Subject: Twin-arm loader for steel plates

Hello,

We build cells that grind and mark mould plates. The plates are flat, oily steel, from 450 x 300 to 500 x 400 mm and up to 30 kg. Two operators now lift them by hand, two at a time. We need a floor-standing gantry loader with two arms that hold the plates by suction at their centre. We expect to take 40 a year.

Both plates always travel front to back together. Sideways, up and down, and in turning, each arm works alone. The field is 1,250 mm front to back, and 350 to 900 mm either side of the centre line. Plates are picked up as low as 800 mm above the floor and carried over guards 1,400 mm high. Each must turn 90 degrees either way anywhere in the field. We need 1 m/s along and across, 0.5 m/s lifting, 90 degrees/s turning and 2 m/s² when speeding up. A plate must return to its taught place within 0.5 mm.

The loader gets a floor area 4.1 m wide and 3.8 m deep, under a 4.0 m ceiling, and may weigh 3 t. Our table line, 2,100 mm wide, runs straight through it from front to rear. Both long sides need a low rail to keep trolleys out. We fence the whole cell ourselves.

Our control cabinet stands beside the loader and must unplug from it. Air is 6 bar, and the shop has oil mist. If the power fails, neither an arm nor a plate may come down. Grippers must be exchangeable on an ISO 9409-1 flange, size 80 with six M8.

We aim for a works cost of €35,000 each, without the cabinet.

Regards,
Production Engineering

# The design

**What the plates ask of the arms**

One arm carries a 30 kg plate, and I allow 15 kg for the gripper and 38 kg for the arm: 83 kg to lift. With its carriage, each side comes to about 111 kg. Both sides and the bridge make about 540 kg to move front to back. These masses are estimates.

The brief gives 2 m/s² at work. I set 4 m/s² for an emergency stop, which takes 1²/(2 x 4) = 125 mm from full speed. The cups hang far below the guides, so sway matters more than strength.

**One bridge or two robots**

Two jointed robots would each need to carry 45 kg with the gripper, and would take most of the €35,000 before any stand is made. Two separate bridges would need a second X drive and more long rails, though both plates always travel together. So one bridge runs front to back (X) and carries two carriages (Y), each with a lifting arm (Z) and a turning wrist (C).

**A frame that doesn't sway**

Two steel portals, 3,400 mm over the columns, are joined by two side beams that carry the X rails. The columns are 300 x 200 x 10 tube. An emergency stop puts 540 x 4 / 4 = 540 N on each. As a free cantilever 2.4 m high it bends 0.19 mm. A 100 mm square tube with a 5 mm wall would be lighter and cheaper, but would bend 4 mm.

The side beams are 200 x 200 x 8 tube. About 300 kg at mid span bends one by 0.07 mm. Hollow sections keep the frame inside the 3 t limit.

The arms hang 208 mm in front of the bridge's middle, so it must resist twist. It is a closed 140 x 180 x 6 tube. Slit open, the same section would twist about 480 times as far. With both loaded arms at their innermost place it sags about 0.3 mm. An aluminium frame above it also links its end trucks; what stiffness that adds is to be measured.

**Driving both ends of the bridge**

Driven at one side only, the bridge would put 1,080 N x 1.39 m = 1.5 kN m of yaw on guide blocks 295 mm apart. Two motors cure that, but cost a second servo and drive and must be kept in step. I use one 1.5 kW motor on a central 10:1 gearbox with two outputs. Two equal line shafts lead to pinions on racks at both sides, so both twist alike.

The pinions move 200 mm a turn, so 1 m/s is 3,000 rpm at the motor. Rated thrust is 4.77 x 10 x 0.9 / 0.0318 = 1,350 N. Acceleration asks 1,080 N, or about 1,200 N with the rotor. At the motor's full peak the thrust would be 4,040 N. Half of that, with the tooth's side force, loads the nearer 6205 bearing with about 4.7 kN, inside its static rating of 7.8 kN. If one side ever took it all, the load would pass that rating, so the drive is set to give no more than 9 N m. That is 9 x 10 x 0.9 / 0.0318 = 2,550 N, and an emergency stop asks about 2,400 N with the rotor. When the motor brakes, the gearbox's friction adds to it, up to 9 x 10 / 0.9 / 0.0318 = 3,140 N. On one side alone that loads the bearing with 4.7 x 3,140 / 2,020 = 7.3 kN.

**Carriages and lift**

Both carriages share one rack and two size 25 rails on the bridge's front. A 750 W motor with a 10:1 planetary reducer gives 2.39 x 10 x 0.95 / 0.0318 = 710 N. The carriage needs 111 x 2 = 222 N.

For the lift, a belt would be cheaper, but the motor's brake can't hold an arm whose belt has broken. A rack on the arm's back meshes with a pinion on the carriage, and the motor needn't be lifted. With 20:1 it gives 1,380 N; lifting asks 83 x (9.81 + 2) = 980 N. The brake holds 3.8 x 20 / 0.0318 = 2,390 N against 814 N of weight.

The arm is a 120 x 80 aluminium profile on two size 20 rails. When it is lowered, the cups lie 1,540 mm below the lower blocks, and the two rows of blocks are 210 mm apart. Even with all 83 kg taken at the cups, an emergency stop puts only 83 x 4 x (1.54 + 0.21) / 0.21 = 2.8 kN on a row, where a single block is rated at over 17 kN.

**Turning and holding a plate**

A planetary reducer with 5 arc minutes of play would let a plate's corner, 320 mm out, move 0.47 mm. That uses up nearly the whole 0.5 mm. The wrist therefore has a 50:1 strain wave reducer with a crossed roller bearing, and a 200 W motor. It gives 22 N m. A plate of 1.03 kg m² reaching 90 degrees/s in a quarter of a second asks 6.5 N m. Hardened pins stop the wrist at 95 degrees.

Six 75 mm cups cover 405 x 245 mm, so the smallest plate seals them all. The worst emergency stop, with X, Y and a sinking Z braking together at a friction of 0.5, asks 30 x (9.81 + 4 + 11.3) = 754 N. At -60 kPa, cups of 60 mm would hold 6 x 2,827 x 0.06 = 1,020 N. That is a factor of only 1.35, where vacuum handling asks about 2. Those of 75 mm hold 6 x 4,418 x 0.06 = 1,590 N. The ejectors are normally open, so they go on sucking without power. Check valves hold the vacuum for a while if the air pressure falls.

**Forty a year, without moulds or patterns**

Tubes are sawn and plates laser-cut, then welded. Cast columns would need patterns that forty sets a year hardly repay. Side beams and bridge are stress-relieved before the seats of their rails and racks are milled, because welding pulls them out of line. Flat bars welded under the rails give the cutter its stock.

Posts, side rails, the top frame's uprights, chords and ties, and the arms are stock 6063 profile, sawn to length. Carriage plates and most wrist pieces are milled or turned from 6061, which keeps moving mass down. The side boxes and cable troughs are folded sheet. Guides, racks, reducers, motors, buffers and cups are catalogue parts.

**Cables through three moving axes**

Each motor has its own unbroken power and encoder cables from heavy-duty connectors behind the right front column. A third connector carries 24 V and signals. Energy chains lead to the bridge, the carriages and the arms, with bend radii of 125, 100 and 55 mm. In the chains no cable bends tighter than 7.5 times its diameter. Air runs beside them in 12 mm and then 6 mm hose.

**Putting it up and looking after it**

The columns stand first, on levelling screws, and the portal beams are bolted on. The side beams are set down on ledges, shimmed, bolted with eight M16 screws an end and doweled. Then the frame is levelled and anchored. The levelling screws stand only 260 mm apart from front to back and 470 mm across, and about 135 N or 245 N at the top tips a free column. So the fitters bring eight push-pull props, two for each column. Before the crane lets go, both are clamped round the column 1.8 m up, one sloping inwards along the loader and one across it, at 65 degrees to the floor, and bolted down. The one across stays until the portal beam is bolted on, the other until the side beams are. A push of 500 N at a portal's top puts no more than 500 x 2.4 / 1.8 / cos 65° = 1,580 N in one. The bridge is lowered onto its blocks, the carriages are hung and the arms fed in from above. Wrists, grippers and top frame follow.

In each pair of guides one is the datum; the other has play until it is screwed tight, so the pair can't jam. A pump feeds the felt wheels that lubricate the X racks. Those of Y and Z are oiled by hand, which is a regular job for the user.

**Check against the brief**

*Space and mass.* Floor area: met, 3,680 x 3,415 mm over the foot plates. Ceiling: met, 3,630 mm with an arm fully raised. Table line: met, 2,380 mm between the rear feet, the narrowest place. Mass: met by estimate, 2.2 to 2.5 t, to be weighed. Side rails: met, 450 to 530 mm above the floor, with a 200 mm gap behind each front column.

*Field.* Met: 1,400 mm front to back, and 300 to 1,035 mm either side of the centre line. The cups work from 705 to 1,605 mm above the floor, so even a 28 mm plate, which is 30 kg at the smallest size, clears the guards by 177 mm. Turning: met throughout the field you ask for; at 350 mm from the centre line the two largest plates pass with 60 mm between their corners.

*Motion.* Speeds and acceleration: met by calculation. 30 kg an arm: the lift has the thrust, but the grip isn't shown. Its factor of 1,590 / 754 = 2.1 holds only at the assumed friction of 0.5, which oil may lower. Below 0.45 it falls under 2, and then the cups must be larger or the emergency stop gentler. Return within 0.5 mm: to be tested. The racks have about 0.16 mm of play, and the long arm will swing after a stop. Friction on oily plates is also to be tested.

*Power failure.* The arms are held: met. The plates: missed in two cases. X and Y have no brakes. A carriage that coasts at full speed into its 30 mm buffer peaks at 1²/0.03 = 33 m/s² or more, and the bridge at 1²/0.05 = 20 m/s² or more on its 50 mm buffers, and no buffer gives its whole height. The cups hold a plate sideways only to about (1,590 / 30 - 9.81) x 0.5 = 22 m/s². The drives in the cabinet must brake these axes on stored energy. In a long failure the compressed air runs out too, and then only the check valves hold the plates. How long they do is to be tested, and the user needs a reserve of air. That only delays a fall, so the cabinet also needs a standby supply that sets both plates down on a table while the air lasts; its battery and the air tank are still to be sized. The loader can't be released until this supply and the braking on stored energy are in place. The model lacks the air reserve, the standby supply and the braking on stored energy.

*Interfaces and surroundings.* Flange: met, six M8 on an 80 mm circle round a 50 mm register. 6 bar air: met, with a regulator for up to 10 bar. Unplugging cabinet: met, by three connectors. Oil mist: missed by some rubber parts, the rest to be tested; the guide blocks have wipers and the cups are NBR. The side boxes' edge seals and the cable grommets are still EPDM, which oil swells, and must change to NBR.

*Cost.* Not costed, so the €35,000 isn't shown; the parts list must be priced before release. The single X motor, the shared Y rack, stock sections and catalogue parts serve it.

design.py (build123d, millimetres) builds the pieces and their assembly, and ends with product, the parts list, where each made piece names the folder of its shop programs. Part 1 of 5:

FILE: design.py
"""Four-axis twin-arm gantry loader: a bridge (X) with two carriages (Y), two lifting arms (Z) and two turning suction grippers (C)."""
import math
from collections import defaultdict, namedtuple
from contextlib import contextmanager

from build123d import *


X, Y, Z = Vector(1, 0, 0), Vector(0, 1, 0), Vector(0, 0, 1)
BOTH = (-1, 1)
UP = (Align.CENTER, Align.CENTER, Align.MIN)
DOWN = (Align.CENTER, Align.CENTER, Align.MAX)
Tube = namedtuple("Tube", "w h wall r")
Bar = namedtuple("Bar", "length w t")
Pad = namedtuple("Pad", "length w t ledge high")  # a seat w wide and t thick, beside a ledge that stands high above it
Flag = namedtuple("Flag", "length w t early")  # it begins so early before the buffer, and runs on over the buffer's stroke
Guide = namedtuple("Guide", "rail_w rail_h pitch screw sink w h body length across along tap_depth gap")
Chain = namedtuple("Chain", "w h inner_w inner_h r screw")
Clamp = namedtuple("Clamp", "d screw length offset")
Servo = namedtuple("Servo", "square pilot circle screw shaft shaft_length flange length")

# ---- Threads
G14, PORT_THREAD = 13.16, 6.4  # G1/4 pipe thread, ISO 228, and the length of a fitting's stud
PITCH = {3: 0.5, 4: 0.7, 5: 0.8, 6: 1, 8: 1.25, 10: 1.5, 12: 1.75, G14: 1.337, 16: 2}
CLEAR = {3: 3.4, 4: 4.5, 5: 5.5, 6: 6.6, 8: 9, 10: 11, 12: 13.5, 16: 17.5}
COUNTERBORE = {4: 8, 5: 10, 6: 11, 8: 14.5, 10: 17.5}
CAP_HEAD = {3: 5.5, 4: 7, 5: 8.5, 6: 10, 8: 13, 10: 16, 12: 18, 16: 24}
BUTTON_HEAD = {4: 7.6, 5: 9.5, 6: 10.5, 8: 14, 10: 17.5}
FIT, LEAD_IN = 0.04, 0.5  # play of a pilot, taken off the shaft, and its chamfer
REAM_STOCK, PIN_OVERSIZE = 0.2, 0.01  # pins are m6, their holes H7
PINS = {"Dowel": (12, 35), "Pull dowel": (12, 40), "Lift dowel": (6, 24), "Wrist dowel": (6, 16), "Tool dowel": (8, 16), "Centre dowel": (20, 20),
        "Stop pin": (8, 40), "Collar pin": (8, 22)}
DOWEL_SLOT, DOWEL_SLOT_R = Bar(8, 6.1, 9), 2.5  # takes the second of two wrist dowels, and points at the first

# ---- Travels from stop to stop
# The slides work to OVERTRAVEL short of their buffers, at up to 2 m/s2, and the wrists through 90 degrees each way.
# An emergency stop brakes at 4 m/s2: X and Y in 125 mm from full speed, Z in 31.
X_TRAVEL, Y_INNER, Y_OUTER, Z_LOW, Z_HIGH, C_TRAVEL, OVERTRAVEL = 715, 285, 1050, -15, 915, 95, 15

# ---- Portals
WIDTH, HEIGHT, DEPTH, SEAM = 3400, 2400, 2600, 2020
COLUMN, CROSS_BEAM, SIDE_BEAM = Tube(300, 200, 10, 15), Tube(200, 260, 10, 15), Tube(200, 200, 8, 12)  # walls
COLUMN_X, COLUMN_Y = (WIDTH - COLUMN.w) / 2, (DEPTH - COLUMN.h) / 2
CROSS_LENGTH, CROSS_Z = WIDTH - 2 * COLUMN.w, HEIGHT - CROSS_BEAM.h / 2
BASE = Bar(580, 480, 20)
GUSSET_OUT, GUSSET_HIGH, GUSSET_KNEE, GUSSET_TIP, GUSSET_T, GUSSET_INSET = 130, 290, 125, 8, 10, 22
FLANGE = Bar(COLUMN.w, COLUMN.h, 22)  # on the tubes' ends at the seam, their welds ground flush
FLANGE_WAY = (150, 64)
HEAD_CAP_T, CAP_PLUG, CAP_PLUG_AT = 5, 20, (80, -68)
HEAD_LENGTH = HEIGHT - SEAM - HEAD_CAP_T
CORNER_W, CORNER_T = 342, 4
VENT_D, VENT_X, VENT_ZS, SIDE_VENT_YS, SIDE_VENT_ZS = 20, 885, (2175, 2360), (-950, -350, 350, 950), (0, 50)
SIDE_X, SIDE_Z = 1450, HEIGHT - SIDE_BEAM.h / 2
JOINT_LOW = -215
JOINT_OUTLINE = [(-110, JOINT_LOW), (170, JOINT_LOW), (170, 110), (-110, 110)]
JOINT_PAD_T, JOINT_PLATE_T = 22, 17
SHIM_T, LEDGE, LEDGE_X = 3, Bar(260, 40, 15), 30  # a runway is set down on the ledges, and shims picked to suit fill its play
SIDE_LENGTH = DEPTH - 2 * (COLUMN.h + JOINT_PAD_T + SHIM_T + JOINT_PLATE_T)

# ---- Aluminium profiles: 40 series with slot 8; the 50 series with slot 10 is a quarter larger
CELL, WIDE_CELL, CORE, LIP = 40, 50, 6.8, 4.5
SLOT = [(4.1, 0), (4.1, LIP), (10, LIP), (10, 7), (4.5, 12.5)]
HOLLOWS = {(1, 2): [(16, 7), (11, 7), (5, 13)],
           (2, 2): [(37, 7), (31, 7), (25, 13), (13, 13), (13, 25), (7, 31), (7, 37)],
           (3, 2): [(56, 7), (51, 7), (45, 13), (33, 13), (33, 25), (27, 31), (27, 36), (13, 36), (13, 31), (6, 24)]}  # a quarter of each
NUT = Bar(20, 14, 5)
CORE_SINK = 16  # a joining screw's head bears on the profile's core, under the slot's floor

# ---- Side frames
POST, POST_X, POST_YS = 2 * CELL, 1380, (-860, 0)
REAR_POST_X, REAR_POST_Y, REAR_POST_TOP = 1285, 1880, 2660
FOOT, POST_PLATE = Bar(190, 190, 15), Bar(80, 150, 10)
FOOT_SOCKET, FOOT_SLEEVE, SOCKET_HIGH, SLEEVE_HIGH, SLEEVE_SCREW_Z = Tube(110, 110, 6, 9), Tube(90, 90, 4, 6), 75, 180, 160
POST_LENGTH, REAR_POST_LENGTH = HEIGHT - SIDE_BEAM.h - SHIM_T - POST_PLATE.t - FOOT.t, REAR_POST_TOP - FOOT.t
RAIL_X, LOW_RAIL_Z, THIN_RAIL_ZS, REAR_RAIL_Z = POST_X - CELL / 2, 490, (595, 2035), 2420
FRONT_SPAN, REAR_SPAN = POST_YS[1] - POST_YS[0] - POST, REAR_POST_Y - POST_YS[1] - POST
STUB_LENGTH, REAR_RAIL_LENGTH = 235, 2 * REAR_POST_X - POST
TRIM_T = 6  # knees, lugs, struts and braces
KNEE_OUTLINE = [(-40, -40), (290, -40), (290, 30), (40, 235), (-40, 235)]
LUG, LUG_X, LUG_ZS = Bar(136, 60, TRIM_T), 1408, (1040, 1715)  # flush with the post at the inner end, to clear the gripper
TAB, TAB_ZS = Bar(60, 55, TRIM_T), (830, 1590)
BRACKET, BRACKET_HOLE = Bar(40, 36, 6), 23
EYE, EYE_OFFSET = Bar(60, 36, 30), 15
EYES = [(1, POST_YS[0], 1470), (1, POST_YS[0], 630), (1, POST_YS[0], 500), (-1, POST_YS[1], 1410)]  # side, post, height

# ---- Side boxes
BOX_W, BOX_H, BOX_D, BOX_Z, SHEET = 180, 334, 75, 860, 2
BOX_RIM, GLAND_X, GLAND_Z = 26, 45, 28
BUTTON_Z, EARTH_Y, SMALL_GLAND_XS, SMALL_GLAND_Z = 48, 100, (-22, 0, 22), 52
SEAL_GAP, SEAL_FREE, SEAL_GRIP = 5, 6, 4  # the edge seals between tray and cover
TRAY_END_W, TRAY_END_HIGH = BOX_W - 2 * (SHEET + SEAL_GAP), BOX_D - SHEET - SEAL_GAP
PANEL = Bar(150, 280, 5)
BOARD, BOARD_AT, BOARD_SPACER = Bar(64, 100, 1.6), (38, -68), 6
INLET, INLET_Z, CONNECTOR_Z = Bar(140, 130, 80), 342, 500
CONDUIT_D, LONG_CONDUIT, SHORT_CONDUIT = 20, (1060, 1880), (440, 660)
CLIPS = [(GLAND_X, 1150), (GLAND_X, 1730), (-GLAND_X, 550)]
LOOM_HOLE_Z, HOSE_HOLE_Z, CROSSING_Z = 1130, 1950, 2300
HEAD_HOLE_X, HEAD_HOLE_ZS = 102, {"motor": 2275, "encoder": 2345}
BULKHEAD, BULKHEAD_XS, BULKHEAD_Z, BULKHEAD_ROOM = Bar(124, 82, 5), {"motor": 52, "encoder": -52}, 440, 12  # size 32 B, behind the right column
PLUGS, SOCKET_DEEP = {8: (10, 28), 12: (15, 35), 23: (26, 55)}, 7  # round plugs by their thread: diameter and length
DIN_RAIL, DIN_WEB, TERMINALS, TERMINAL_PITCH = Bar(200, 35, 7.5), 27, Bar(157.5, 65, 39), 3.5  # TS 35 to EN 60715

# ---- Guides (HG series), racks and pinions (helical, module 2)
G30 = Guide(28, 26, 80, 8, 12, 60, 45, 70, 98, 40, 40, 10, 6)
G25 = Guide(23, 22, 60, 6, 9, 48, 40, 58, 84, 35, 35, 8, 5.5)
G20 = Guide(20, 17.5, 60, 5, 8.5, 44, 30, 50, 77, 32, 36, 6, 4.6)
X_RAIL, Y_RAIL, Z_RAIL = 2080, 2600, 1260
GUIDE_FLOAT = 0.5  # of two guides one is the datum; the other has this room to follow it before it is screwed tight
MODULE, TEETH, FELT_TEETH, LEAD, BACKLASH = 2, 30, 18, 200, 0.16
TOOTH_PITCH = LEAD / TEETH
HELIX = math.acos(math.pi * MODULE / TOOTH_PITCH)
PRESSURE = math.atan(math.tan(math.radians(20)) / math.cos(HELIX))
PINION_R, FELT_R = LEAD / math.tau, FELT_TEETH * TOOTH_PITCH / math.tau
RACK, RACK_LINE, RACK_HOLE_PITCH, RACK_HOLE_Z = 24, 22, 125, 9  # the holes run crosswise, under the teeth
X_RACK, Y_RACK, Z_RACK = 1640, 2500, 1000
PINION_AT, HUB_D, HUB_LENGTH, SHAFT_D = 40, 46, 14, 22  # the middle of the teeth lies PINION_AT from the reducer's flange
SHOULDER, SHAFT_END = PINION_AT - RACK / 2 - HUB_LENGTH, PINION_AT + RACK / 2 - 0.5
END_WASHER = (36, 6)  # clamps the pinion on its shoulder against 1.5 kN of tooth thrust
KEY, KEY_SEAT, KEY_AT = Bar(32, 6, 6), 7.5, 33  # DIN 6885 A
C_KEY, C_KEY_SEAT, C_KEY_AT = Bar(20, 5, 5), 4, 19

# ---- Servos and reducers
CLAMP = Clamp(46, 5, 16, 15)  # the slit collars that take the motors' shafts
CLAMP_AT, CLAMP_W, CLAMP_SLIT, CLAMP_SEAT = 10, 12, 1.5, 5
SERVO_1500 = Servo(110, 95, 130, 8, 19, 55, 12, 204)  # medium inertia: 6.3 kg cm2, a ninth of what the loaded bridge puts on its shaft
SERVO_750 = Servo(80, 70, 90, 6, 19, 35, 8, 112)
SERVO_BRAKE = SERVO_750._replace(length=150)
SERVO_200 = Servo(60, 50, 70, 5, 14, 30, 6, 85)
REDUCER_SQUARE, REDUCER_PILOT, REDUCER_CIRCLE, ONE_STAGE, TWO_STAGE = 90, 80, 100, 95, 120
GEARBOX, GEARBOX_SQUARE, GEARBOX_FLANGE, GEARBOX_SHAFT = 110, 114, 125, 110
X_RATIO, Y_RATIO, Z_RATIO, C_RATIO = 10, 10, 20, 50

# ---- Energy chains, each bent to 7.5 diameters of its thickest cable or more
CHAINS = {"X": Chain(116, 50, 100, 35, 125, 5), "Y": Chain(93, 35, 77, 25, 100, 5), "Z": Chain(47, 15, 40, 10, 55, 4)}
CHAIN_END = 40

# ---- Arms
ARM_X, ARM_Y, ARM_W, ARM_D, ARM_BOTTOM, ARM_TOP = 640, -200, 3 * CELL, 2 * CELL, 1270, 2620
ARM_LENGTH, ARM_BACK = ARM_TOP - ARM_BOTTOM, ARM_Y + ARM_D / 2
ARM_SEAT_XS, ARM_SEAT_DEEP = {s: CELL - G20.rail_w / 2 - GUIDE_FLOAT * (s > 0) for s in BOTH}, 2  # the rails' seats and shoulders, milled in one set-up
STRIP_BOTTOM = 1355
ARM_CAP_T, ARM_CAP_W = 4, 100
ARM_CAP_LINE = [(-160, -41), (-68, 2), (68, 2), (135, -29)]
BOSS_PROFILE = [(0, 0), (35, 0), (35, 14), (20, 20), (14, 20), (14, 34), (20, 34), (20, 68), (18, 70), (0, 70)]
ARM_ENTRY_ZS = (1910, 1930, 1950, 1970)  # cable holes
RISER = Pad(Z_RACK, RACK, 12, 8, 16)
Z_RACK_X = RISER.ledge / 2
DOG_T, DOG_NOSE = 20, (-20, 122)  # the arm's end plate, whose nose lands on the lift's buffer
DOG_OUTLINE = [(-ARM_W / 2, -ARM_D / 2), (ARM_W / 2, -ARM_D / 2), (ARM_W / 2, ARM_D / 2), (DOG_NOSE[0], ARM_D / 2), DOG_NOSE, (-ARM_W / 2, DOG_NOSE[1])]

# ---- Buffers (diameter, height, stud) and end switches
X_BUFFER, Y_BUFFER = (63, 50, 10), (50, 30, 8)  # at full speed, rotors included, each takes 155 and 70 J
LIFT_BUFFER, Z_BUFFER = (40, 40, 8), (25, 20, 6)  # one takes 38 J of the sinking arm, its weight and its drive; two share 16 J of the rising arm
FLAG, LIFT_FLAG = Flag(175, 20, 12, 140), Flag(70, 20, 8, 45)
SWITCH_LENGTH, SWITCH_GAP = 72, 2  # off its flag a 4 mm switch faces steel at 14 mm

# ---- Carriages
BRIDGE_Z = 2405
CARRIAGE_W, CARRIAGE_T, CARRIAGE_LOW, CARRIAGE_HIGH, CARRIAGE_R = 460, 25, -110, 95, 12
APRON_W, APRON_LOW = 140, ARM_BOTTOM + Z_HIGH + Z_BUFFER[1] - BRIDGE_Z  # it carries the lower blocks, behind the arm
CARRIAGE_HALF = [(APRON_W / 2, APRON_LOW), (APRON_W / 2, CARRIAGE_LOW), (CARRIAGE_W / 2, CARRIAGE_LOW), (CARRIAGE_W / 2, CARRIAGE_HIGH)]
CARRIAGE_OUTLINE = CARRIAGE_HALF + [(-x, y) for x, y in CARRIAGE_HALF[::-1]]
Y_WAY, Z_WAY, RACK_WAY = (G25.w + 2 * GUIDE_FLOAT, 2), (2 * CELL + G20.w + FIT, 3), (36, 13)  # width and depth of the channels; the Z blocks lie against the walls of theirs
CARRIAGE_Y = ARM_BACK - ARM_SEAT_DEEP + G20.h - Z_WAY[1]
Y_BLOCK_X, Y_RAIL_Z, Z_BLOCK_ZS = 190, 68, (-160, 50)
Y_WAY_ZS = (-Y_RAIL_Z - GUIDE_FLOAT, Y_RAIL_Z)  # the lower channel's upper wall rests on its blocks; the upper blocks float
Y_RACK_Y, Y_RACK_Z, Y_FELT_X = CARRIAGE_Y + PINION_AT, -36, 100
Y_DRIVE = (-120, Y_RACK_Z + RACK_LINE + PINION_R)
Y_FELT = (Y_FELT_X, Y_RACK_Z + RACK_LINE + FELT_R)
Y_SWITCH, Z_SWITCH = (130, 17), (132, -85)
SWITCH_ANGLE, CHAIN_ANGLE, ANGLE_LENGTH = Tube(40, 70, 6, 0), Tube(40, 110, 6, 0), 40
Z_CHAIN_X, Z_CHAIN_Y, Z_CHAIN_FIXED = ARM_W / 2 + CHAINS["Z"].h + 2 * CHAINS["Z"].r, ARM_Y - CELL / 2, 2400
Z_CHAIN_MOVING = 2040  # the lift's chain lies flat on the arm's side down to here
Z_CHAIN_BEND = Z_CHAIN_MOVING + (CHAIN_END + Z_HIGH + OVERTRAVEL) / 2
LIFT_ANGLE, LIFT_FRONT, LIFT_BACK, LIFT_AXIS_Z = Tube(124, 124, 13, 0), -48, 64, 60
LIFT_Y, LIFT_Z = ARM_BACK + RISER.t + RACK_LINE + PINION_R, BRIDGE_Z + CARRIAGE_HIGH
LIFT_NOTCH, LIFT_DECK = CARRIAGE_Y + RACK_WAY[1] - LIFT_Y, LIFT_Z + LIFT_ANGLE.wall
LIFT_NOTCH_W, LIFT_NOTCH_X = RACK_WAY[0] + Z_RACK_X, -Z_RACK_X / 2  # its round corner lies beside the rack's teeth
PILLAR_D, PILLAR_HIGH, PILLAR_AT = 40, ARM_TOP + Z_LOW - LIFT_BUFFER[1] - LIFT_DECK, (-CELL - Z_RACK_X, 0)
Z_RAIL_Z, Z_RACK_Z = ARM_BOTTOM + Z_RAIL / 2, LIFT_Z + LIFT_AXIS_Z - 66 * TOOTH_PITCH
RAIL_STRIP, RACK_STRIP = Bar(Z_RAIL, 12, 6), Bar(Z_RACK, 12, 6)
SHELF_T, SHELF_W, SHELF_X, SHELF_Y, SHELF_FOOT, SHELF_RISE, SHELF_REACH = 4, 90, -20, -66, 48, 23, 246  # the Y chain on it has 25 of headroom for its camber
SHELF_LINE = [(0, SHELF_T / 2), (SHELF_FOOT, SHELF_T / 2), (SHELF_FOOT, SHELF_RISE + SHELF_T / 2), (SHELF_REACH, SHELF_RISE + SHELF_T / 2)]
SHELF_TOP = LIFT_DECK + SHELF_RISE + SHELF_T
CARRIAGE_BOX, CARRIAGE_BOX_Y = Bar(100, 70, 45), 29

# ---- Bridge and runways: weldments that are stress-relieved before their seats and datum shoulders are milled
BRIDGE, BRIDGE_LENGTH = Tube(140, 180, 6, 9), 2 * (Y_OUTER + CARRIAGE_W / 2 + Y_BUFFER[1])
X_PAD, X_RACK_PAD, PAD_STOCK = Pad(X_RAIL, 32, 12, 8, 4), Pad(1560, RACK, 12, 16, 18), 4
Y_PAD, Y_PAD_X = Pad(1280, 24, 10, 6, 4), 660  # the Y pads are in two lengths, each within the portal mill's travel
BRIDGE_FRONT = CARRIAGE_Y + CARRIAGE_T - Y_WAY[1] + G25.h + Y_PAD.t
BRIDGE_Y, BRIDGE_BACK, BRIDGE_TOP = BRIDGE_FRONT + BRIDGE.w / 2, BRIDGE_FRONT + BRIDGE.w, BRIDGE_Z + BRIDGE.h / 2
Y_RACK_PAD = Pad(1210, 19, BRIDGE_FRONT - Y_RACK_Y - RACK / 2, 6, 5)
X_RAIL_X, X_RACK_X, X_RACK_Y, X_SEAT = 1465, 1390, 40 * TOOTH_PITCH, HEIGHT + X_PAD.t
X_BLOCK_YS, X_SWITCH = (-250, 45), (1512, -190)
X_AXIS_Y, X_AXIS_Z = 36 * TOOTH_PITCH, X_SEAT + RACK_LINE + PINION_R
X_FELT = (48 * TOOTH_PITCH, X_SEAT + RACK_LINE + FELT_R - BRIDGE_Z)
PLATE_T = 15
STRIKE, STRIKE_X, STRIKE_Z = Bar(60, 60, PLATE_T), 1305, 2355
END_REACH = DEPTH / 2 - COLUMN.h - X_BUFFER[1] - X_TRAVEL - STRIKE.t
END_OUTLINE = [(-END_REACH, -75), (-150, -100), (150, -100), (END_REACH, -75), (END_REACH, 0), (340, 20), (340, 85), (300, 120), (180, 120),
               (130, BRIDGE.h / 2), (-150, BRIDGE.h / 2), (-END_REACH, 80)]
END_X = (BRIDGE_LENGTH + PLATE_T) / 2
X_OILER_REACH, Y_OILER_REACH, Z_OILER_REACH = X_RACK_X - END_X - PLATE_T / 2, PINION_AT - CARRIAGE_T, PINION_AT - LIFT_ANGLE.wall
TRUCK_Z, TRUCK_IN = X_SEAT + G30.h, BRIDGE_LENGTH / 2 + PLATE_T - X_RAIL_X
TRUCK_OUTLINE = [(TRUCK_IN, -345), (-60, -440), (-60, -520), (65, -520), (65, 183), (TRUCK_IN, 183)]
TRUCK_TOP, TRUCK_STOCK, TRUCK_FLOAT, TRUCK_R = TRUCK_Z + PLATE_T, 3.5, 3, 5
TRUCK_SEATS = {s: [((-G30.w / 2 - TRUCK_FLOAT * (s > 0), 72), (-350, 90)), ((-55, 72), (75, 190)), ((-147, 72), (-527, -335))]
               for s in BOTH}  # the right truck's shoulder bears on its blocks; the left truck lies the other way up, and floats
DRIVE_SHELF, RIB_OUTLINE = Bar(150, 222, PLATE_T), [(0, 0), (0, -60), (20, -60), (190, -10), (190, 0)]
DRIVE_SHELF_Y = BRIDGE_BACK + DRIVE_SHELF.w / 2
CENTRE_STOP = Bar(2 * (Y_INNER - CARRIAGE_W / 2 - Y_BUFFER[1]), Y_BUFFER[0], 85)
BEARING_BORE, BEARING_D, BEARING_W, BEARING_SPAN, BEARING_FLOAT = 25, 52, 15, 60, 0.2  # 6205, sealed on both sides
HOUSING_D, HOUSING_FLANGE, HOUSING_FLANGE_T, HOUSING_LIP, HOUSING_MOUTH, HOUSING_CIRCLE, BEARING_CAP_T = 70, 108, 25, 6, 44, 90, 8
COUPLING_D, COUPLING_LENGTH, COUPLING_GRIP, LINE_D, LINE_WALL, PINION_SHAFT_TAIL, COLLAR_D = 80, 78, 28, 41, 4, 114, 31
COUPLING_BORE, LINE_END_LENGTH = 40, COUPLING_GRIP + 4
LINE_END_D = COUPLING_BORE - FIT / 2
LINE_START = GEARBOX_SHAFT + COUPLING_LENGTH - 2 * COUPLING_GRIP
LINE_LENGTH = X_RACK_X - PINION_AT - PINION_SHAFT_TAIL - (COUPLING_LENGTH - 2 * COUPLING_GRIP) - LINE_START
SPACER_D, SPACER_BORE, JOURNAL_END = 32, BEARING_BORE + 0.1, SHOULDER - 1
JOURNAL_R, SHAFT_R = (BEARING_BORE + 0.01) / 2, (SHAFT_D - FIT) / 2
PINION_SHAFT = [(SHAFT_R - LEAD_IN, SHAFT_END), (SHAFT_R, SHAFT_END - LEAD_IN), (SHAFT_R, JOURNAL_END), (JOURNAL_R - LEAD_IN, JOURNAL_END), (JOURNAL_R, JOURNAL_END - LEAD_IN),
                (JOURNAL_R, -BEARING_W), (COLLAR_D / 2, -BEARING_W), (COLLAR_D / 2, BEARING_W - BEARING_SPAN), (JOURNAL_R, BEARING_W - BEARING_SPAN),
                (JOURNAL_R, -BEARING_SPAN - LEAD_IN), (JOURNAL_R - LEAD_IN, -BEARING_SPAN - 1), (SHAFT_R, -BEARING_SPAN - 1),
                (SHAFT_R, LEAD_IN - PINION_SHAFT_TAIL), (SHAFT_R - LEAD_IN, -PINION_SHAFT_TAIL)]
X_TROUGH_LENGTH, X_TROUGH_Z, X_TROUGH_LINE = 1900, TRUCK_TOP + TRIM_T - 2 * CHAINS["X"].r - SHEET, [(1, 90), (1, 1), (139, 1), (139, 50)]
Y_TROUGH_LENGTH, Y_TROUGH_Z, Y_TROUGH_LINE = 520, SHELF_TOP - 2 * CHAINS["Y"].r - SHEET, [(1, 60), (1, 1), (109, 1), (109, 30)]
X_CHAIN_X, X_CHAIN_Y, Y_CHAIN_X, Y_CHAIN_Y, Y_TROUGH_END = 1625, 130, -45, BRIDGE_BACK + 55, 230
X_CHAIN_FIXED = X_CHAIN_Y - CHAIN_END  # fixed ends lie one link beyond mid travel
Y_CHAIN_FIXED = {s: s * (Y_INNER + Y_OUTER) / 2 + Y_CHAIN_X + CHAIN_END for s in BOTH}
PUMP, PUMP_X, PUMP_Z, PUMP_TANK, OIL_FITTING = Bar(120, 70, 90), -165, -50, (80, 95), 14
OUTRIGGER_OUTLINE = [(35, -95), (95, -95), (95, -215), (223, -215), (223, 155), (95, 155), (95, 70), (35, 70)]
BRIDGE_BOX, BRIDGE_BOX_AT, AIR_BLOCK_AT, BOND_AT = Bar(120, 130, 70), (159, -145), (80, -14), (-100, 165)  # from the right X rail

# ---- Top frame
UPRIGHT, UPRIGHT_YS, UPRIGHT_TOP = 2 * WIDE_CELL, (-460, 130), 2760
UPRIGHT_LENGTH, CHORD_LENGTH = UPRIGHT_TOP - TRUCK_TOP, 2 * X_RAIL_X - UPRIGHT
CHORD_YS, CHORD_Z, LOW_CHORD_ZS = [y - WIDE_CELL / 2 for y in UPRIGHT_YS], 2725, (2510, 2625)
SIDE_TIE_X, SIDE_TIE_Z, ROOF_TIE_X = X_RAIL_X - WIDE_CELL / 2, CHORD_Z - WIDE_CELL, 1280
SIDE_TIE_LENGTH, ROOF_TIE_LENGTH = (UPRIGHT_YS[1] - UPRIGHT_YS[0] - w for w in (UPRIGHT, WIDE_CELL))
STRUT_X, BRACE_XS, BRACE_W = 920, (470, 1250), 45
STRUT_SPAN, BRACE_RISE = (CHORD_Z - z for z in LOW_CHORD_ZS)
CHORD_PLATE, CHORD_PLATE_X, CHORD_PLATE_DROP = Bar(70, 105, TRIM_T), 510, 15

# ---- Wrists and grippers
WRIST_TOP, CHEEK, WRIST_BASE = Bar(220, 110, 15), Bar(55, 110, 85), Bar(220, 140, 20)
CHEEK_X, CHEEK_WINDOW, CABLE_WAY, CORNER_R = (WRIST_TOP.length - CHEEK.length) / 2, (38, 68, 14), (54, -14), 6
LAMP_Y, LAMP_D, LAMP_THREAD, TONGUE = -62, 36, 22, (48, -86)
CLEAT = Bar(15, 60, 24)
CLEAT_X = (ARM_W + CLEAT.length) / 2
EAR = (66, 96)  # the ears meet the buffers under the carriage
WRIST_TOP_HALF = [(TONGUE[0] / 2, TONGUE[1]), (TONGUE[0] / 2, -WRIST_TOP.w / 2), (WRIST_TOP.length / 2, -WRIST_TOP.w / 2), (WRIST_TOP.length / 2, WRIST_TOP.w / 2),
                  (EAR[0], WRIST_TOP.w / 2), EAR, (CABLE_WAY[0] / 2, EAR[1]), (CABLE_WAY[0] / 2, CABLE_WAY[1])]
WRIST_TOP_OUTLINE, WRIST_TOP_R = WRIST_TOP_HALF + [(-x, y) for x, y in WRIST_TOP_HALF[::-1]], 9
WRIST_TOP_Z = ARM_BOTTOM - WRIST_TOP.t
WRIST_BASE_Z = WRIST_TOP_Z - CHEEK.t - WRIST_BASE.t
MANIFOLD, SIGNAL_BLOCK, MANIFOLD_Y = Bar(90, 22, 15), Bar(90, 22, 30), 59
SPIGOT, O_RING, O_RING_SEAT = 3, (10, 2), (14, 1.6)  # 20% squeeze
ADAPTER_D, ADAPTER_FLANGE, ADAPTER_FLANGE_T, ADAPTER_HIGH = 112, 128, 14, 26
ADAPTER_SPIGOT, SKIRT_BORE, SKIRT_DEEP = 84, 108, 12  # the motor stands on the spigot, and the reducer's flange lies in the skirt
ADAPTER_Z, ADAPTER_WEB = WRIST_BASE_Z - ADAPTER_HIGH, ADAPTER_HIGH + SPIGOT - SKIRT_DEEP
WAVE_D, WAVE_FLANGE, WAVE_BODY, WAVE_HIGH, WAVE_PILOT, WAVE_CIRCLE = 107, 10, 86, 46, 67, 96  # size 25 cup unit, type CSF-25-2UH
WAVE_OUTPUT, OUTPUT_CIRCLE, OUTPUT_PILOT, WAVE_HUB, WAVE_HUB_ENDS, WAVE_SET_AT = 63, 42, 20, 26, (9, 31), 12
WAVE_Z = ADAPTER_Z + SKIRT_DEEP - WAVE_HIGH
RING_HIGH, RING_RELIEF, RING_PIN_Z, STOP_PIN_AT = 26, (87, 12), 6, (42, 42)  # the black collar; its two pins stop the one in the swivel block
RING_PIN_SEAT = PINS["Collar pin"][0] - 0.02  # reamed under size: nothing but the press fit keeps these pins
RING_Z = WAVE_Z + WAVE_HIGH - WAVE_FLANGE - RING_HIGH
RING_PIN_WAYS = {s: Vector(STOP_PIN_AT).normalized().rotate(Axis.Z, s * (C_TRAVEL + math.degrees(math.asin(PINS["Stop pin"][0] / math.hypot(*STOP_PIN_AT))))) for s in BOTH}
SWIVEL, SWIVEL_POCKET = Bar(100, 100, 85), (74, 60)
SWIVEL_Z = WAVE_Z - SWIVEL.t
VACUUM, GALLERY_Z, EJECTOR_X = Bar(180, 100, 95), 14, 72
VACUUM_Z = SWIVEL_Z - VACUUM.t
GAUGE, GAUGE_DEEP, GAUGE_Z, GAUGE_LEAD, BEZEL, BEZEL_WINDOW = 54, 15, 53, (16, 68), Bar(82, 82, 4), 48
NECK_D, NECK_FLANGE, NECK_FLANGE_T, NECK_HIGH, NECK_BORE = 96, 102, 28, 85, 40
FLUTES, FLUTE_D, FLUTE_CIRCLE = 12, 20, 110
REGISTER, TOOL_CIRCLE, TOOL_SPIGOT = 50, 80, 6  # ISO 9409-1-80-6-M8, with its 8 H7 pin hole
GRIPPER, GRIPPER_END, GRIPPER_WAIST, HUB, HUB_RECESS = Bar(410, 150, 15), 90, 70, (148, 25), Bar(44, 13, 7)
GRIPPER_HALF = [(GRIPPER_WAIST, -GRIPPER.w / 2), (GRIPPER.length / 2, -GRIPPER_END / 2), (GRIPPER.length / 2, GRIPPER_END / 2), (GRIPPER_WAIST, GRIPPER.w / 2)]
GRIPPER_OUTLINE, HUB_CHAMFER = GRIPPER_HALF + [(-x, -y) for x, y in GRIPPER_HALF], 4
GRIPPER_Z = VACUUM_Z - NECK_HIGH - GRIPPER.t
CUP_BAR, CUP_X, CUP_D, STEM_LENGTH, CUP_HIGH = Bar(60, 220, 30), 165, 75, 47, 28
CUP_YS = (-85, 0, 85)  # six cups hold 1590 N at -60 kPa: twice what 30 kg asks in the worst emergency stop at a friction of 0.5
CUP_STROKE, PLUNGER_ROD, PLUNGER_HEAD, PLUNGER_REST, PLUNGER_COLLAR = 15, 12, (16, 5), 22, 3  # the stems are spring plungers
CUP_BAR_X, CUP_BAR_Z = (GRIPPER.length - CUP_BAR.length) / 2, GRIPPER_Z - CUP_BAR.t
PIPE_D, PIPE_WALL, PIPE_R, FITTING_HIGH, FITTING_FLOOR, PIPE_END = 12, 1.5, 30, 22, 6, 7
PIPE_OUT, PIPE_DOWN = CUP_X - VACUUM.length / 2 - PIPE_END, VACUUM_Z + GALLERY_Z - GRIPPER_Z - PIPE_END
TOOL_Z = CUP_BAR_Z - STEM_LENGTH - CUP_HIGH

# ---- Hole patterns. A row: its kind, size (the screw's, except for plain and reamed holes), depth, the way its mouths face, and where they lie
Row = namedtuple("Row", "kind d depth out points sink pitch", defaults=(0, 0))


def grid(xs, ys, zs):
    xs, ys, zs = (v if isinstance(v, (list, tuple)) else [v] for v in (xs, ys, zs))
    return [(x, y, z) for x in xs for y in ys for z in zs]


def pair(half, *middles):
    return [m + s * half for m in middles or [0] for s in BOTH]


def spaced(length, pitch):
    count = int(length // pitch)
    return [(k - (count - 1) / 2) * pitch for k in range(count)]


def circle(d, count, z, start=45, at=(0, 0)):
    turns = [math.radians(start + k * 360 / count) for k in range(count)]
    return [(at[0] + d / 2 * math.cos(a), at[1] + d / 2 * math.sin(a), z) for a in turns]


def column_holes(side):
    face, out, wall = side * COLUMN.w / 2, side * X, COLUMN.wall
    rows = {"box": Row("tap", 6, wall, out, grid(face, 0, pair(PANEL.w / 2 - 12, BOX_Z - BASE.t)))}
    if side > 0:
        return rows | {"connector": Row("tap", 6, wall, out, grid(face, pair(26, -GLAND_X), CONNECTOR_Z - BASE.t)),
                       "servos": Row("plain", 50, wall, Y, grid(list(BULKHEAD_XS.values()), COLUMN.h / 2, BULKHEAD_Z - BASE.t)),
                       "bulkheads": Row("tap", 5, wall, Y, [(x + across, COLUMN.h / 2, BULKHEAD_Z - BASE.t + up) for x in BULKHEAD_XS.values() for up, across, _ in BULKHEAD_SCREWS]),
                       "looms": Row("plain", 40, wall, out, grid(face, pair(GLAND_X), LOOM_HOLE_Z - BASE.t))}
    return rows | {"inlet": Row("tap", 6, wall, out, grid(face, 0, pair(75, INLET_Z - BASE.t))),
                   "clips": Row("tap", 6, wall, out, [(face, y + 24, z - BASE.t) for y, z in CLIPS]),
                   "looms": Row("plain", 40, wall, out, [(face, GLAND_X, HOSE_HOLE_Z - BASE.t), (face, -GLAND_X, LOOM_HOLE_Z - BASE.t)])}


def head_holes(side):
    return {"corner": Row("tap", 10, COLUMN.wall, -Y, grid(CORNER_SCREW_XS, -COLUMN.h / 2, CORNER_SCREW_Z)),
            "cap": Row("blind", 4, 10, Z, [(side * x, y, HEAD_LENGTH) for x, y in CAP_SCREWS]),
            "looms": Row("plain", 50, COLUMN.wall, Y, grid(side * HEAD_HOLE_X, COLUMN.h / 2, [z - SEAM for z in HEAD_HOLE_ZS.values()][side < 0:])),
            "hose": Row("plain", 40, COLUMN.wall, -side * X, [(-side * COLUMN.w / 2, -50, CROSSING_Z - SEAM)])}


def cores(nx, ny, z, out, cell=CELL):
    """The corner core holes at one end of a profile, tapped."""
    return Row("core", cell / 5, cell / 2 + 5, out, sorted(set(grid(pair((nx - 1) * cell / 2), pair((ny - 1) * cell / 2), z))))


def tie_holes(length):
    return {"start": cores(1, 1, 0, -Z, WIDE_CELL), "end": cores(1, 1, length, Z, WIDE_CELL)}


def rail_screws(g, length):
    return spaced(math.ceil(length / g.pitch) * g.pitch, g.pitch)


def rail_holes(g, length):
    return Row("sunk", g.screw, g.rail_h, Z, grid(rail_screws(g, length), 0, g.rail_h), g.sink)


def rail_pad_holes(g, pad):
    return through("tap", g.screw, pad.t, grid(rail_screws(g, pad.length), g.rail_w / 2, 0))


def rack_ledge_holes(length, pad):
    return Row("tap", 6, pad.ledge, -Y, grid(spaced(length, RACK_HOLE_PITCH), -pad.ledge, pad.t + RACK_HOLE_Z))


def sockets(d, out, points):
    return Row("tap", d, SOCKET_DEEP, out, points, pitch=1)


def block_holes(g):
    return Row("tap", g.screw, g.tap_depth, Z, grid(pair(g.along / 2), pair(g.across / 2), g.h))


def servo_holes(s):
    return Row("clear", s.screw, s.flange, -Z, circle(s.circle, 4, -s.flange))


def clamp_holes(c):
    return {"head": Row("sunk", c.screw, c.d / 2, Y, [(c.offset, c.d / 2, CLAMP_AT)], c.d / 2 - CLAMP_SEAT),
            "thread": Row("tap", c.screw, c.length, Y, [(c.offset, -CLAMP_SLIT / 2, CLAMP_AT)])}


def key_hole(c, half, out, point):
    """The hole through which a clamp's screw is reached."""
    return Row("duct", COUNTERBORE[c.screw], half - CLAMP_SEAT, out, [point])


def reducer_holes(length):
    half = SERVO_750.square / 2
    return {"flange": Row("tap", 6, 13, Z, circle(REDUCER_CIRCLE, 4, 0)), "motor": Row("tap", 6, 14, -Z, circle(SERVO_750.circle, 4, -length)),
            "clamp": key_hole(CLAMP, half, -X, (-half, CLAMP.offset, CLAMP_AT - length))}


def through(kind, d, t, points, **more):
    """Holes through a plate that lies on z = 0."""
    return Row(kind, d, t, Z, [(*p[:2], t) for p in points], **more)


def from_below(kind, d, depth, points, **more):
    return Row(kind, d, depth, -Z, [(*p[:2], 0) for p in points], **more)


def from_above(kind, d, depth, t, points):
    return Row(kind, d, depth, Z, [(*p[:2], t) for p in points])


def chain_screws(along, *middles):
    return [tuple(Vector(middle) + along * d) for middle in middles for d in pair(11)]


FLANGE_BOLTS, FLANGE_DOWELS = grid((-105, 0, 105), pair(60), 0), grid(pair(105), 0, 0)
CAP_SCREWS = [(78, -94.5), (78, 94.5), (-144.5, 0)]
CORNER_SCREW_XS, CORNER_SCREW_Z, BEAM_SCREW_X, BEAM_SCREW_ZS = pair(117), 47, 1385, (2205, 2325)
JOINT_BOLTS = grid((-70, 0, 70), -175, 0) + grid(138, (-175, -110, -45, 20, 80), 0)
JOINT_DOWELS, LEDGE_SCREWS = [(-85, -135), (138, 50)], pair(90)
BULKHEAD_SCREWS = grid(pair(55), pair(32.5), 0)
POST_CORES, POST_BOLTS = grid(pair(CELL / 2), pair(CELL / 2), 0), grid(15, pair(58), 0)
X_TROUGH_SCREW_Z, X_TROUGH_SCREWS, Y_TROUGH_SCREW_Z, Y_TROUGH_SCREWS = 75, spaced(X_TROUGH_LENGTH, 450), 48, spaced(Y_TROUGH_LENGTH, 170)
X_FLAGS = pair(X_TRAVEL - FLAG.early + FLAG.length / 2, X_SWITCH[1])
Y_FLAGS = pair(Y_INNER + FLAG.early - FLAG.length / 2, Y_SWITCH[0]) + pair(Y_OUTER - FLAG.early + FLAG.length / 2, Y_SWITCH[0])
Z_FLAGS = pair((Z_HIGH - Z_LOW + LIFT_FLAG.length) / 2 - LIFT_FLAG.early, BRIDGE_Z + Z_SWITCH[1] - (Z_HIGH + Z_LOW) / 2)
FLAG_SCREW = 60
OUTRIGGER_BOLTS, LIFT_BOLTS, LIFT_DOWELS = grid(50, (-75, 50), 0), (-73, -49, -34), (-61, -24)
SHELF_SCREWS, BOX_SCREWS = grid(11, (7, 35), 0), grid(pair(25), 0, 0)
ANGLE_SCREWS, ANGLES_AT = grid(27, pair(10), 0), (Z_SWITCH, (Z_CHAIN_X + CHAIN_ANGLE.wall, Z_CHAIN_FIXED - BRIDGE_Z))
PANEL_SCREWS, UNIT_SCREWS = grid(0, pair(PANEL.w / 2 - 12), 0), grid(0, pair(90), 0)
BOARD_SCREWS = grid(pair(BOARD.length / 2 - 5), pair(BOARD.w / 2 - 5), 0)
COVER_SCREW_YS, COVER_SCREW_Z = pair(BOX_H / 2 - 25), 17
CHEEK_BOLTS, CLEAT_SCREWS, BAR_BOLTS = pair(25), pair(18), grid(15, pair(30), 0)
WAVE_SCREWS, SWIVEL_BOLTS, SWIVEL_DOWELS = circle(WAVE_CIRCLE, 8, 0, 22.5), grid(pair(39), pair(39), 0), pair(43.5)
WRIST_SLOT_AT, VACUUM_SLOT_AT = (CHEEK_X, 0), (0, SWIVEL_DOWELS[1])
TOOL_BOLTS, TOOL_PIN, HUB_SCREWS = circle(TOOL_CIRCLE, 6, 0, 30), circle(TOOL_CIRCLE, 1, 0, 60), grid(pair(62), 0, 0)
FRAME_BOLTS, FRAME_PIN = circle(TOOL_CIRCLE, 2, 0, 60) + circle(TOOL_CIRCLE, 2, 0, 120), circle(TOOL_CIRCLE, 1, 0, 0)
MANIFOLD_SCREWS, EJECTOR_SCREWS = grid(pair(35), 0, 0), grid(0, pair(36), 0)
GEARBOX_BOLTS, PUMP_SCREWS = grid(pair(40), pair(40), 0), grid(pair(PUMP.length / 2 + 10), 0, 0)
PORT_X = CUP_X - CUP_BAR_X
ADAPTER_PORT = [(ADAPTER_D / 2, 0, ADAPTER_HIGH + SPIGOT - WAVE_SET_AT)]
SEALED_PORTS = [((0, GAUGE_DEEP - VACUUM.w / 2, GAUGE_Z), -Y), *(((x, 0, VACUUM.t), Z) for x in pair(EJECTOR_X))]
SIDE_BEAM_POSTS = {s: Row("tap", 8, SIDE_BEAM.wall, -Z, [(s * (POST_X + x - SIDE_X), post + y, -SIDE_BEAM.h / 2) for post in POST_YS for x, y, _ in POST_BOLTS]) for s in BOTH}

HOLES = {
    "base_plate": {"anchors": through("plain", 24, BASE.t, grid(pair(235), pair(185), 0)), "drain": through("plain", 40, BASE.t, [(0, 0)]),
                   "jacks": through("tap", 16, BASE.t, grid(pair(235), pair(130), 0))},  # levelling screws
    "left_column": column_holes(-1),
    "right_column": column_holes(1),
    "column_flange": {"bolts": through("tap", 16, FLANGE.t, FLANGE_BOLTS), "dowels": through("ream", 12, FLANGE.t, FLANGE_DOWELS)},  # reamed with the head bolted on
    "head_flange": {"bolts": through("clear", 16, FLANGE.t, FLANGE_BOLTS), "dowels": through("ream", 12, FLANGE.t, FLANGE_DOWELS)},
    "left_head": head_holes(-1),
    "right_head": head_holes(1),
    "head_cap": {"screws": through("clear", 4, HEAD_CAP_T, CAP_SCREWS), "plug": through("tap", CAP_PLUG, HEAD_CAP_T, [CAP_PLUG_AT], pitch=1.5)},
    "cross_beam": {"corner": Row("tap", 10, CROSS_BEAM.wall, -Y, grid(pair(BEAM_SCREW_X), -CROSS_BEAM.w / 2, [z - CROSS_Z for z in BEAM_SCREW_ZS])),
                   "buffers": Row("tap", X_BUFFER[2], CROSS_BEAM.wall, Y, grid(pair(STRIKE_X), CROSS_BEAM.w / 2, STRIKE_Z - CROSS_Z)),
                   "vents": Row("plain", VENT_D, CROSS_BEAM.wall, Y, grid(pair(VENT_X), CROSS_BEAM.w / 2, [z - CROSS_Z for z in VENT_ZS]))},
    "corner_plate": {"screws": through("clear", 10, CORNER_T, grid(CORNER_SCREW_XS, CORNER_SCREW_Z, 0) + grid(BEAM_SCREW_X - COLUMN_X, [z - SEAM for z in BEAM_SCREW_ZS], 0))},
    "joint_pad": {"bolts": through("tap", 16, JOINT_PAD_T, JOINT_BOLTS), "dowels": through("ream", 12, JOINT_PAD_T, JOINT_DOWELS),  # reamed once the runways are in line
                  "ledge": Row("blind", 10, 18, -Y, grid([LEDGE_X + x for x in LEDGE_SCREWS], JOINT_LOW, JOINT_PAD_T / 2))},
    "joint_plate": {"bolts": through("clear", 16, JOINT_PLATE_T, JOINT_BOLTS), "dowels": through("ream", 12, JOINT_PLATE_T, JOINT_DOWELS)},
    "joint_shim": {"bolts": through("plain", 19, SHIM_T, JOINT_BOLTS), "dowels": through("plain", 14, SHIM_T, JOINT_DOWELS)},
    "joint_ledge": {"screws": from_below("cone", 10, LEDGE.t, grid(LEDGE_SCREWS, (JOINT_PAD_T - LEDGE.w) / 2, 0))},
    "pull_dowel": {"thread": from_above("tap", 6, 12, PINS["Pull dowel"][1], [(0, 0)])},
    "left_side_beam": {"posts": SIDE_BEAM_POSTS[-1], "vents": Row("plain", VENT_D, SIDE_BEAM.wall, X, grid(SIDE_BEAM.w / 2, SIDE_VENT_YS, SIDE_VENT_ZS))},
    "right_side_beam": {"posts": SIDE_BEAM_POSTS[1], "vents": Row("plain", VENT_D, SIDE_BEAM.wall, -X, grid(-SIDE_BEAM.w / 2, SIDE_VENT_YS, SIDE_VENT_ZS)),
                        "trough": Row("tap", 5, SIDE_BEAM.wall, X, grid(SIDE_BEAM.w / 2, X_TROUGH_SCREWS, X_TROUGH_Z + X_TROUGH_SCREW_Z - SIDE_Z)),
                        "flags": Row("tap", 6, SIDE_BEAM.wall, Z, grid(X_SWITCH[0] - SIDE_X, pair(FLAG_SCREW, *X_FLAGS), SIDE_BEAM.h / 2))},
    "x_pad": {"rail": rail_pad_holes(G30, X_PAD)},
    "x_rack_pad": {"rack": rack_ledge_holes(X_RACK, X_RACK_PAD)},
    "foot_sleeve": {"screws": Row("tap", 8, FOOT_SLEEVE.wall, -Y, grid(pair(CELL / 2), -FOOT_SLEEVE.h / 2, SLEEVE_SCREW_Z))},
    "post_shim": {"beam": through("clear", 8, SHIM_T, POST_BOLTS)},
    "foot_plate": {"post": from_below("cone", 8, FOOT.t, POST_CORES), "anchors": through("plain", 15, FOOT.t, grid(pair(75), 0, 0))},
    "post": {"foot": cores(2, 2, 0, -Z), "top": cores(2, 2, POST_LENGTH, Z)},
    "rear_post": {"foot": cores(2, 2, 0, -Z)},
    "post_plate": {"post": through("cone", 8, POST_PLATE.t, POST_CORES), "beam": from_below("clear", 8, POST_PLATE.t, POST_BOLTS)},
    "knee_plate": {"post": through("clear", 8, TRIM_T, grid(CELL / 2, (0, 190), 0)), "rail": through("clear", 8, TRIM_T, grid((90, 250), -CELL / 2, 0))},
    "guard_lug": {"screws": through("clear", 8, TRIM_T, grid(pair(CELL / 2, LUG_X - POST_X), 0, 0))},
    "guard_tab": {"screws": through("clear", 8, TRIM_T, [(-EYE_OFFSET, 0)])},
    "corner_bracket": {"foot": through("clear", 8, BRACKET.t, [(BRACKET_HOLE, 0)]), "back": Row("clear", 8, BRACKET.t, X, [(BRACKET.t, 0, BRACKET_HOLE)])},
    "light_barrier": {"screw": through("clear", 6, EYE.t, [(-EYE_OFFSET, 0)])},
    "box_tray": {"wall": through("clear", 6, SHEET, PANEL_SCREWS), "link": Row("plain", 12.5, SHEET, Y, [(0, BOX_H / 2, GLAND_Z)]),
                 "leads": Row("plain", 12.5, SHEET, -Y, grid(SMALL_GLAND_XS, -BOX_H / 2, SMALL_GLAND_Z)),
                 **{("glands", s): Row("plain", 25.5, SHEET, s * Y, grid(pair(GLAND_X), s * BOX_H / 2, GLAND_Z)) for s in BOTH},
                 **{("cover", s): Row("plain", 5.4, SHEET, s * X, grid(s * (BOX_W / 2 - SHEET), COVER_SCREW_YS, COVER_SCREW_Z)) for s in BOTH}},
    "box_cover": {"button": Row("plain", 22.5, SHEET, X, [(BOX_W / 2, 0, BUTTON_Z)]), "earth": Row("clear", 6, SHEET, X, [(BOX_W / 2, EARTH_Y, BUTTON_Z)]),
                  **{s: Row("clear", 4, SHEET, s * X, grid(s * BOX_W / 2, COVER_SCREW_YS, COVER_SCREW_Z)) for s in BOTH}},
    "box_panel": {"wall": through("clear", 6, PANEL.t, PANEL_SCREWS), "unit": through("tap", 4, PANEL.t, [(x - GLAND_X, y) for x, y, _ in UNIT_SCREWS]),
                  "board": through("tap", 3, PANEL.t, [(x + BOARD_AT[0], y + BOARD_AT[1]) for x, y, _ in BOARD_SCREWS])},
    "sensor_board": {"screws": through("plain", 3.2, BOARD.t, BOARD_SCREWS)},
    "din_rail": {"screws": through("clear", 4, 1, UNIT_SCREWS)},
    "air_regulator": {"screws": through("clear", 4, 4, UNIT_SCREWS)},
    "air_inlet": {"screws": through("clear", 6, 6, grid(0, pair(75), 0))},
    "connector": {"screws": through("clear", 6, 6, grid(pair(26), 0, 0))},
    "bulkhead": {"screws": through("clear", 5, BULKHEAD.t, BULKHEAD_SCREWS)},
    "conduit_clip": {"screws": through("clear", 6, 6, [(24, 0)])},
    "x_trough": {"screws": Row("clear", 5, SHEET, X, grid(SHEET, X_TROUGH_SCREWS, X_TROUGH_SCREW_Z)),
                 "chain": through("clear", 5, SHEET, chain_screws(Y, (X_CHAIN_X - SIDE_X - SIDE_BEAM.w / 2, X_CHAIN_FIXED)))},
    "y_trough": {"screws": Row("clear", 5, SHEET, X, grid(SHEET, Y_TROUGH_SCREWS, Y_TROUGH_SCREW_Z)),
                 "chain": through("clear", 5, SHEET, chain_screws(Y, (Y_CHAIN_Y - BRIDGE_BACK, -Y_TROUGH_END)))},
    **{f"{kind.lower()}_chain_end": {"screws": through("cone", c.screw, (c.h - c.inner_h) / 2, chain_screws(X, (0, 0)))} for kind, c in CHAINS.items()},
    "switch_flag": {"screws": through("cone", 6, FLAG.t, grid(pair(FLAG_SCREW), 0, 0))},
    "lift_flag": {"screws": through("cone", 6, LIFT_FLAG.t, grid(pair(20), 0, 0))},
    "x_rail": {"screws": rail_holes(G30, X_RAIL)}, "y_rail": {"screws": rail_holes(G25, Y_RAIL)}, "z_rail": {"screws": rail_holes(G20, Z_RAIL)},
    "x_block": {"screws": block_holes(G30)}, "y_block": {"screws": block_holes(G25)}, "z_block": {"screws": block_holes(G20)},
    **{f"{kind}_rack": {"screws": Row("sunk", 6, RACK, -Y, grid(spaced(length, RACK_HOLE_PITCH), -RACK / 2, RACK_HOLE_Z), 7)} for kind, length in zip("xyz", (X_RACK, Y_RACK, Z_RACK))},
    "bridge_beam": {"flags": Row("tap", 6, BRIDGE.wall, -Y, grid(pair(FLAG_SCREW, *Y_FLAGS), -BRIDGE.w / 2, Y_SWITCH[1])),
                    "troughs": Row("tap", 5, BRIDGE.wall, Y, [(x - Y_TROUGH_END + d, BRIDGE.w / 2, Y_TROUGH_Z + Y_TROUGH_SCREW_Z - BRIDGE_Z) for x in Y_CHAIN_FIXED.values() for d in Y_TROUGH_SCREWS]),
                    "pump": Row("tap", 6, BRIDGE.wall, Y, [(PUMP_X + x, BRIDGE.w / 2, PUMP_Z) for x, _, _ in PUMP_SCREWS])},
    "grease_pump": {"screws": through("clear", 6, 6, PUMP_SCREWS)},
    "y_rail_pad": {"rail": rail_pad_holes(G25, Y_PAD)},
    "y_rack_pad": {"rack": through("tap", 6, Y_RACK_PAD.t, grid(spaced(Y_RACK / 2, RACK_HOLE_PITCH), RACK_HOLE_Z, 0))},
    "bridge_end": {"housing": through("plain", HOUSING_D + 1, PLATE_T, [(X_AXIS_Y, X_AXIS_Z - BRIDGE_Z)]),  # the play sets the mesh
                   "bolts": through("tap", 8, PLATE_T, circle(HOUSING_CIRCLE, 4, 0, at=(X_AXIS_Y, X_AXIS_Z - BRIDGE_Z))), "oiler": through("tap", 6, PLATE_T, [X_FELT]),
                   "vent": through("plain", VENT_D, PLATE_T, [(BRIDGE_Y, 0)])},  # the beam breathes through it in welding and in the furnace

    "truck_plate": {"blocks": through("clear", 8, PLATE_T, grid(pair(G30.across / 2), pair(G30.along / 2, *X_BLOCK_YS), 0)),
                    "uprights": through("clear", 10, PLATE_T, grid(pair(WIDE_CELL / 2), pair(WIDE_CELL / 2, *UPRIGHT_YS), 0)),
                    "switch": through("tap", 12, PLATE_T, [(X_SWITCH[0] - X_RAIL_X, X_SWITCH[1])], pitch=1),
                    "outrigger": through("tap", 8, PLATE_T, OUTRIGGER_BOLTS), "bond": from_above("blind", 6, 13, PLATE_T + TRUCK_STOCK, [BOND_AT]),
                    "clamps": from_above("clear", 6, PLATE_T + 2 * TRUCK_STOCK, PLATE_T + TRUCK_STOCK, grid(BOND_AT[0], X_BLOCK_YS, 0))},  # they hold it for milling
    "drive_shelf": {"bolts": from_below("clear", 8, PLATE_T, [(x, y + X_AXIS_Y - DRIVE_SHELF_Y) for x, y, _ in GEARBOX_BOLTS])},
    "outrigger": {"bolts": through("clear", 8, TRIM_T, OUTRIGGER_BOLTS), "chain": through("tap", 5, TRIM_T, chain_screws(Y, (X_CHAIN_X - X_RAIL_X, X_CHAIN_Y))),
                  "air": through("tap", 4, TRIM_T, [(x + AIR_BLOCK_AT[0], AIR_BLOCK_AT[1]) for x, _, _ in MANIFOLD_SCREWS]),
                  "box": from_below("clear", 5, TRIM_T, [(x + BRIDGE_BOX_AT[0], BRIDGE_BOX_AT[1]) for x, _, _ in BOX_SCREWS])},
    "bridge_box": {"screws": from_below("tap", 5, 10, BOX_SCREWS), "loom": sockets(23, Y, [(39, BRIDGE_BOX.w / 2, 33)]),
                   "leads": sockets(12, -X, grid(-BRIDGE_BOX.length / 2, (45, 15, -15, -45), 35))},
    "carriage_box": {"screws": from_below("tap", 5, 10, BOX_SCREWS), "leads": sockets(12, X, grid(CARRIAGE_BOX.length / 2, (12, -18), 11)),
                     "switches": sockets(8, X, grid(CARRIAGE_BOX.length / 2, (-3, 24), 31))},
    "bearing_housing": {"bolts": Row("clear", 8, HOUSING_FLANGE_T, Z, circle(HOUSING_CIRCLE, 4, 0))},
    "bearing_cap": {"bolts": through("clear", 8, BEARING_CAP_T, circle(HOUSING_CIRCLE, 4, 0)), "shaft": through("plain", HOUSING_MOUTH, BEARING_CAP_T, [(0, 0)])},
    "x_gearbox": {"foot": Row("tap", 8, 13, -Z, [(x, y, -GEARBOX / 2) for x, y, _ in GEARBOX_BOLTS]),
                  "motor": Row("tap", 8, 17, Y, [(x, GEARBOX_FLANGE, z) for x, z, _ in circle(SERVO_1500.circle, 4, 0)]),
                  "clamp": key_hole(CLAMP, GEARBOX_SQUARE / 2, X, (GEARBOX_SQUARE / 2, GEARBOX_FLANGE - CLAMP_AT, -CLAMP.offset))},
    "x_gearbox_input": clamp_holes(CLAMP), "y_sun_shaft": clamp_holes(CLAMP), "z_sun_shaft": clamp_holes(CLAMP),
    "c_wave_generator": {"set screw": Row("tap", 3, 4, -X, [(-WAVE_HUB / 2, 0, WAVE_SET_AT)])},
    "x_servo": {"screws": servo_holes(SERVO_1500)}, "y_servo": {"screws": servo_holes(SERVO_750)},
    "z_servo": {"screws": servo_holes(SERVO_BRAKE)}, "c_servo": {"screws": servo_holes(SERVO_200)},
    "y_reducer": reducer_holes(ONE_STAGE), "z_reducer": reducer_holes(TWO_STAGE),
    **{shaft: {"end": Row("blind", 8, 19, Z, [(0, 0, SHAFT_END)])} for shaft in ("pinion_shaft", "y_output_shaft", "z_output_shaft")},
    "end_washer": {"screw": through("cone", 8, END_WASHER[1], [(0, 0)])},
    "pinion": {"set screw": Row("tap", 6, 10, -X, [(-HUB_D / 2, 0, -(RACK + HUB_LENGTH) / 2)])},
    "carriage_plate": {"y blocks": through("sunk", 6, CARRIAGE_T, grid(pair(G25.along / 2, *pair(Y_BLOCK_X)), pair(G25.across / 2, *pair(Y_RAIL_Z)), 0), sink=10),
                       "z blocks": from_below("sunk", 5, CARRIAGE_T, grid(pair(G20.across / 2, *pair(CELL)), pair(G20.along / 2, *Z_BLOCK_ZS), 0), sink=7),
                       "reducer": from_below("sunk", 6, CARRIAGE_T, circle(REDUCER_CIRCLE, 4, 0, at=Y_DRIVE), sink=7),
                       "oiler": from_below("blind", 6, 12, [Y_FELT]), "switch": through("tap", 12, CARRIAGE_T, [Y_SWITCH], pitch=1),
                       "angle": Row("blind", 5, 12, Z, [(a - x, b + y, CARRIAGE_T) for a, b in ANGLES_AT for x, y, _ in ANGLE_SCREWS]),
                       "lift": Row("blind", 8, 19, Y, grid(LIFT_BOLTS, CARRIAGE_HIGH, CARRIAGE_T / 2)),
                       "dowels": Row("dowel", 6, 13, Y, grid(LIFT_DOWELS, CARRIAGE_HIGH, CARRIAGE_T / 2)),
                       "buffers": Row("blind", Z_BUFFER[2], 12, -Y, grid(pair(CELL), APRON_LOW, (CARRIAGE_T - Z_WAY[1]) / 2)),
                       **{s: Row("blind", Y_BUFFER[2], 14, s * X, [(s * CARRIAGE_W / 2, Y_SWITCH[1], CARRIAGE_T / 2)]) for s in BOTH}},
    "lift_bracket": {"bolts": through("clear", 8, LIFT_ANGLE.wall, [(x - Z_RACK_X, CARRIAGE_Y + CARRIAGE_T / 2 - LIFT_Y) for x in LIFT_BOLTS]),
                     "dowels": through("ream", 6, LIFT_ANGLE.wall, [(x - Z_RACK_X, CARRIAGE_Y + CARRIAGE_T / 2 - LIFT_Y) for x in LIFT_DOWELS]),  # reamed once the mesh is set, which they keep
                     "pillar": from_below("cone", 8, LIFT_ANGLE.wall, [PILLAR_AT]),
                     "shelf": through("tap", 5, LIFT_ANGLE.wall, [(SHELF_X - Z_RACK_X - y, SHELF_Y + x - LIFT_Y) for x, y, _ in SHELF_SCREWS]),
                     "reducer": Row("clear", 6, LIFT_ANGLE.wall, X, [(PINION_AT, y, z) for y, z, _ in circle(REDUCER_CIRCLE, 4, 0, at=(0, LIFT_AXIS_Z))]),
                     "oiler": Row("tap", 6, LIFT_ANGLE.wall, X, [(PINION_AT, PINION_R + FELT_R, LIFT_AXIS_Z)])},
    "buffer_pillar": {"foot": from_below("blind", 8, 19, [(0, 0)]), "buffer": from_above("blind", LIFT_BUFFER[2], 12, PILLAR_HIGH, [(0, 0)])},
    "box_shelf": {"foot": through("clear", 5, SHELF_T, SHELF_SCREWS),
                  "box": Row("clear", 5, SHELF_T, -Z, [(CARRIAGE_BOX_Y - SHELF_Y, x, SHELF_RISE) for x, _, _ in BOX_SCREWS]),
                  "chain": Row("clear", 5, SHELF_T, -Z, chain_screws(Y, (Y_CHAIN_Y - SHELF_Y, SHELF_X - Y_CHAIN_X, SHELF_RISE)))},
    "chain_angle": {"screws": through("clear", 5, CHAIN_ANGLE.wall, ANGLE_SCREWS), "chain": Row("tap", 4, CHAIN_ANGLE.wall, -X, chain_screws(Y, (0, 0, CARRIAGE_Y - Z_CHAIN_Y)))},
    "switch_angle": {"screws": through("clear", 5, SWITCH_ANGLE.wall, ANGLE_SCREWS), "switch": Row("tap", 12, SWITCH_ANGLE.wall, -X, [(0, 0, G20.h + CELL / 2)], pitch=1)},
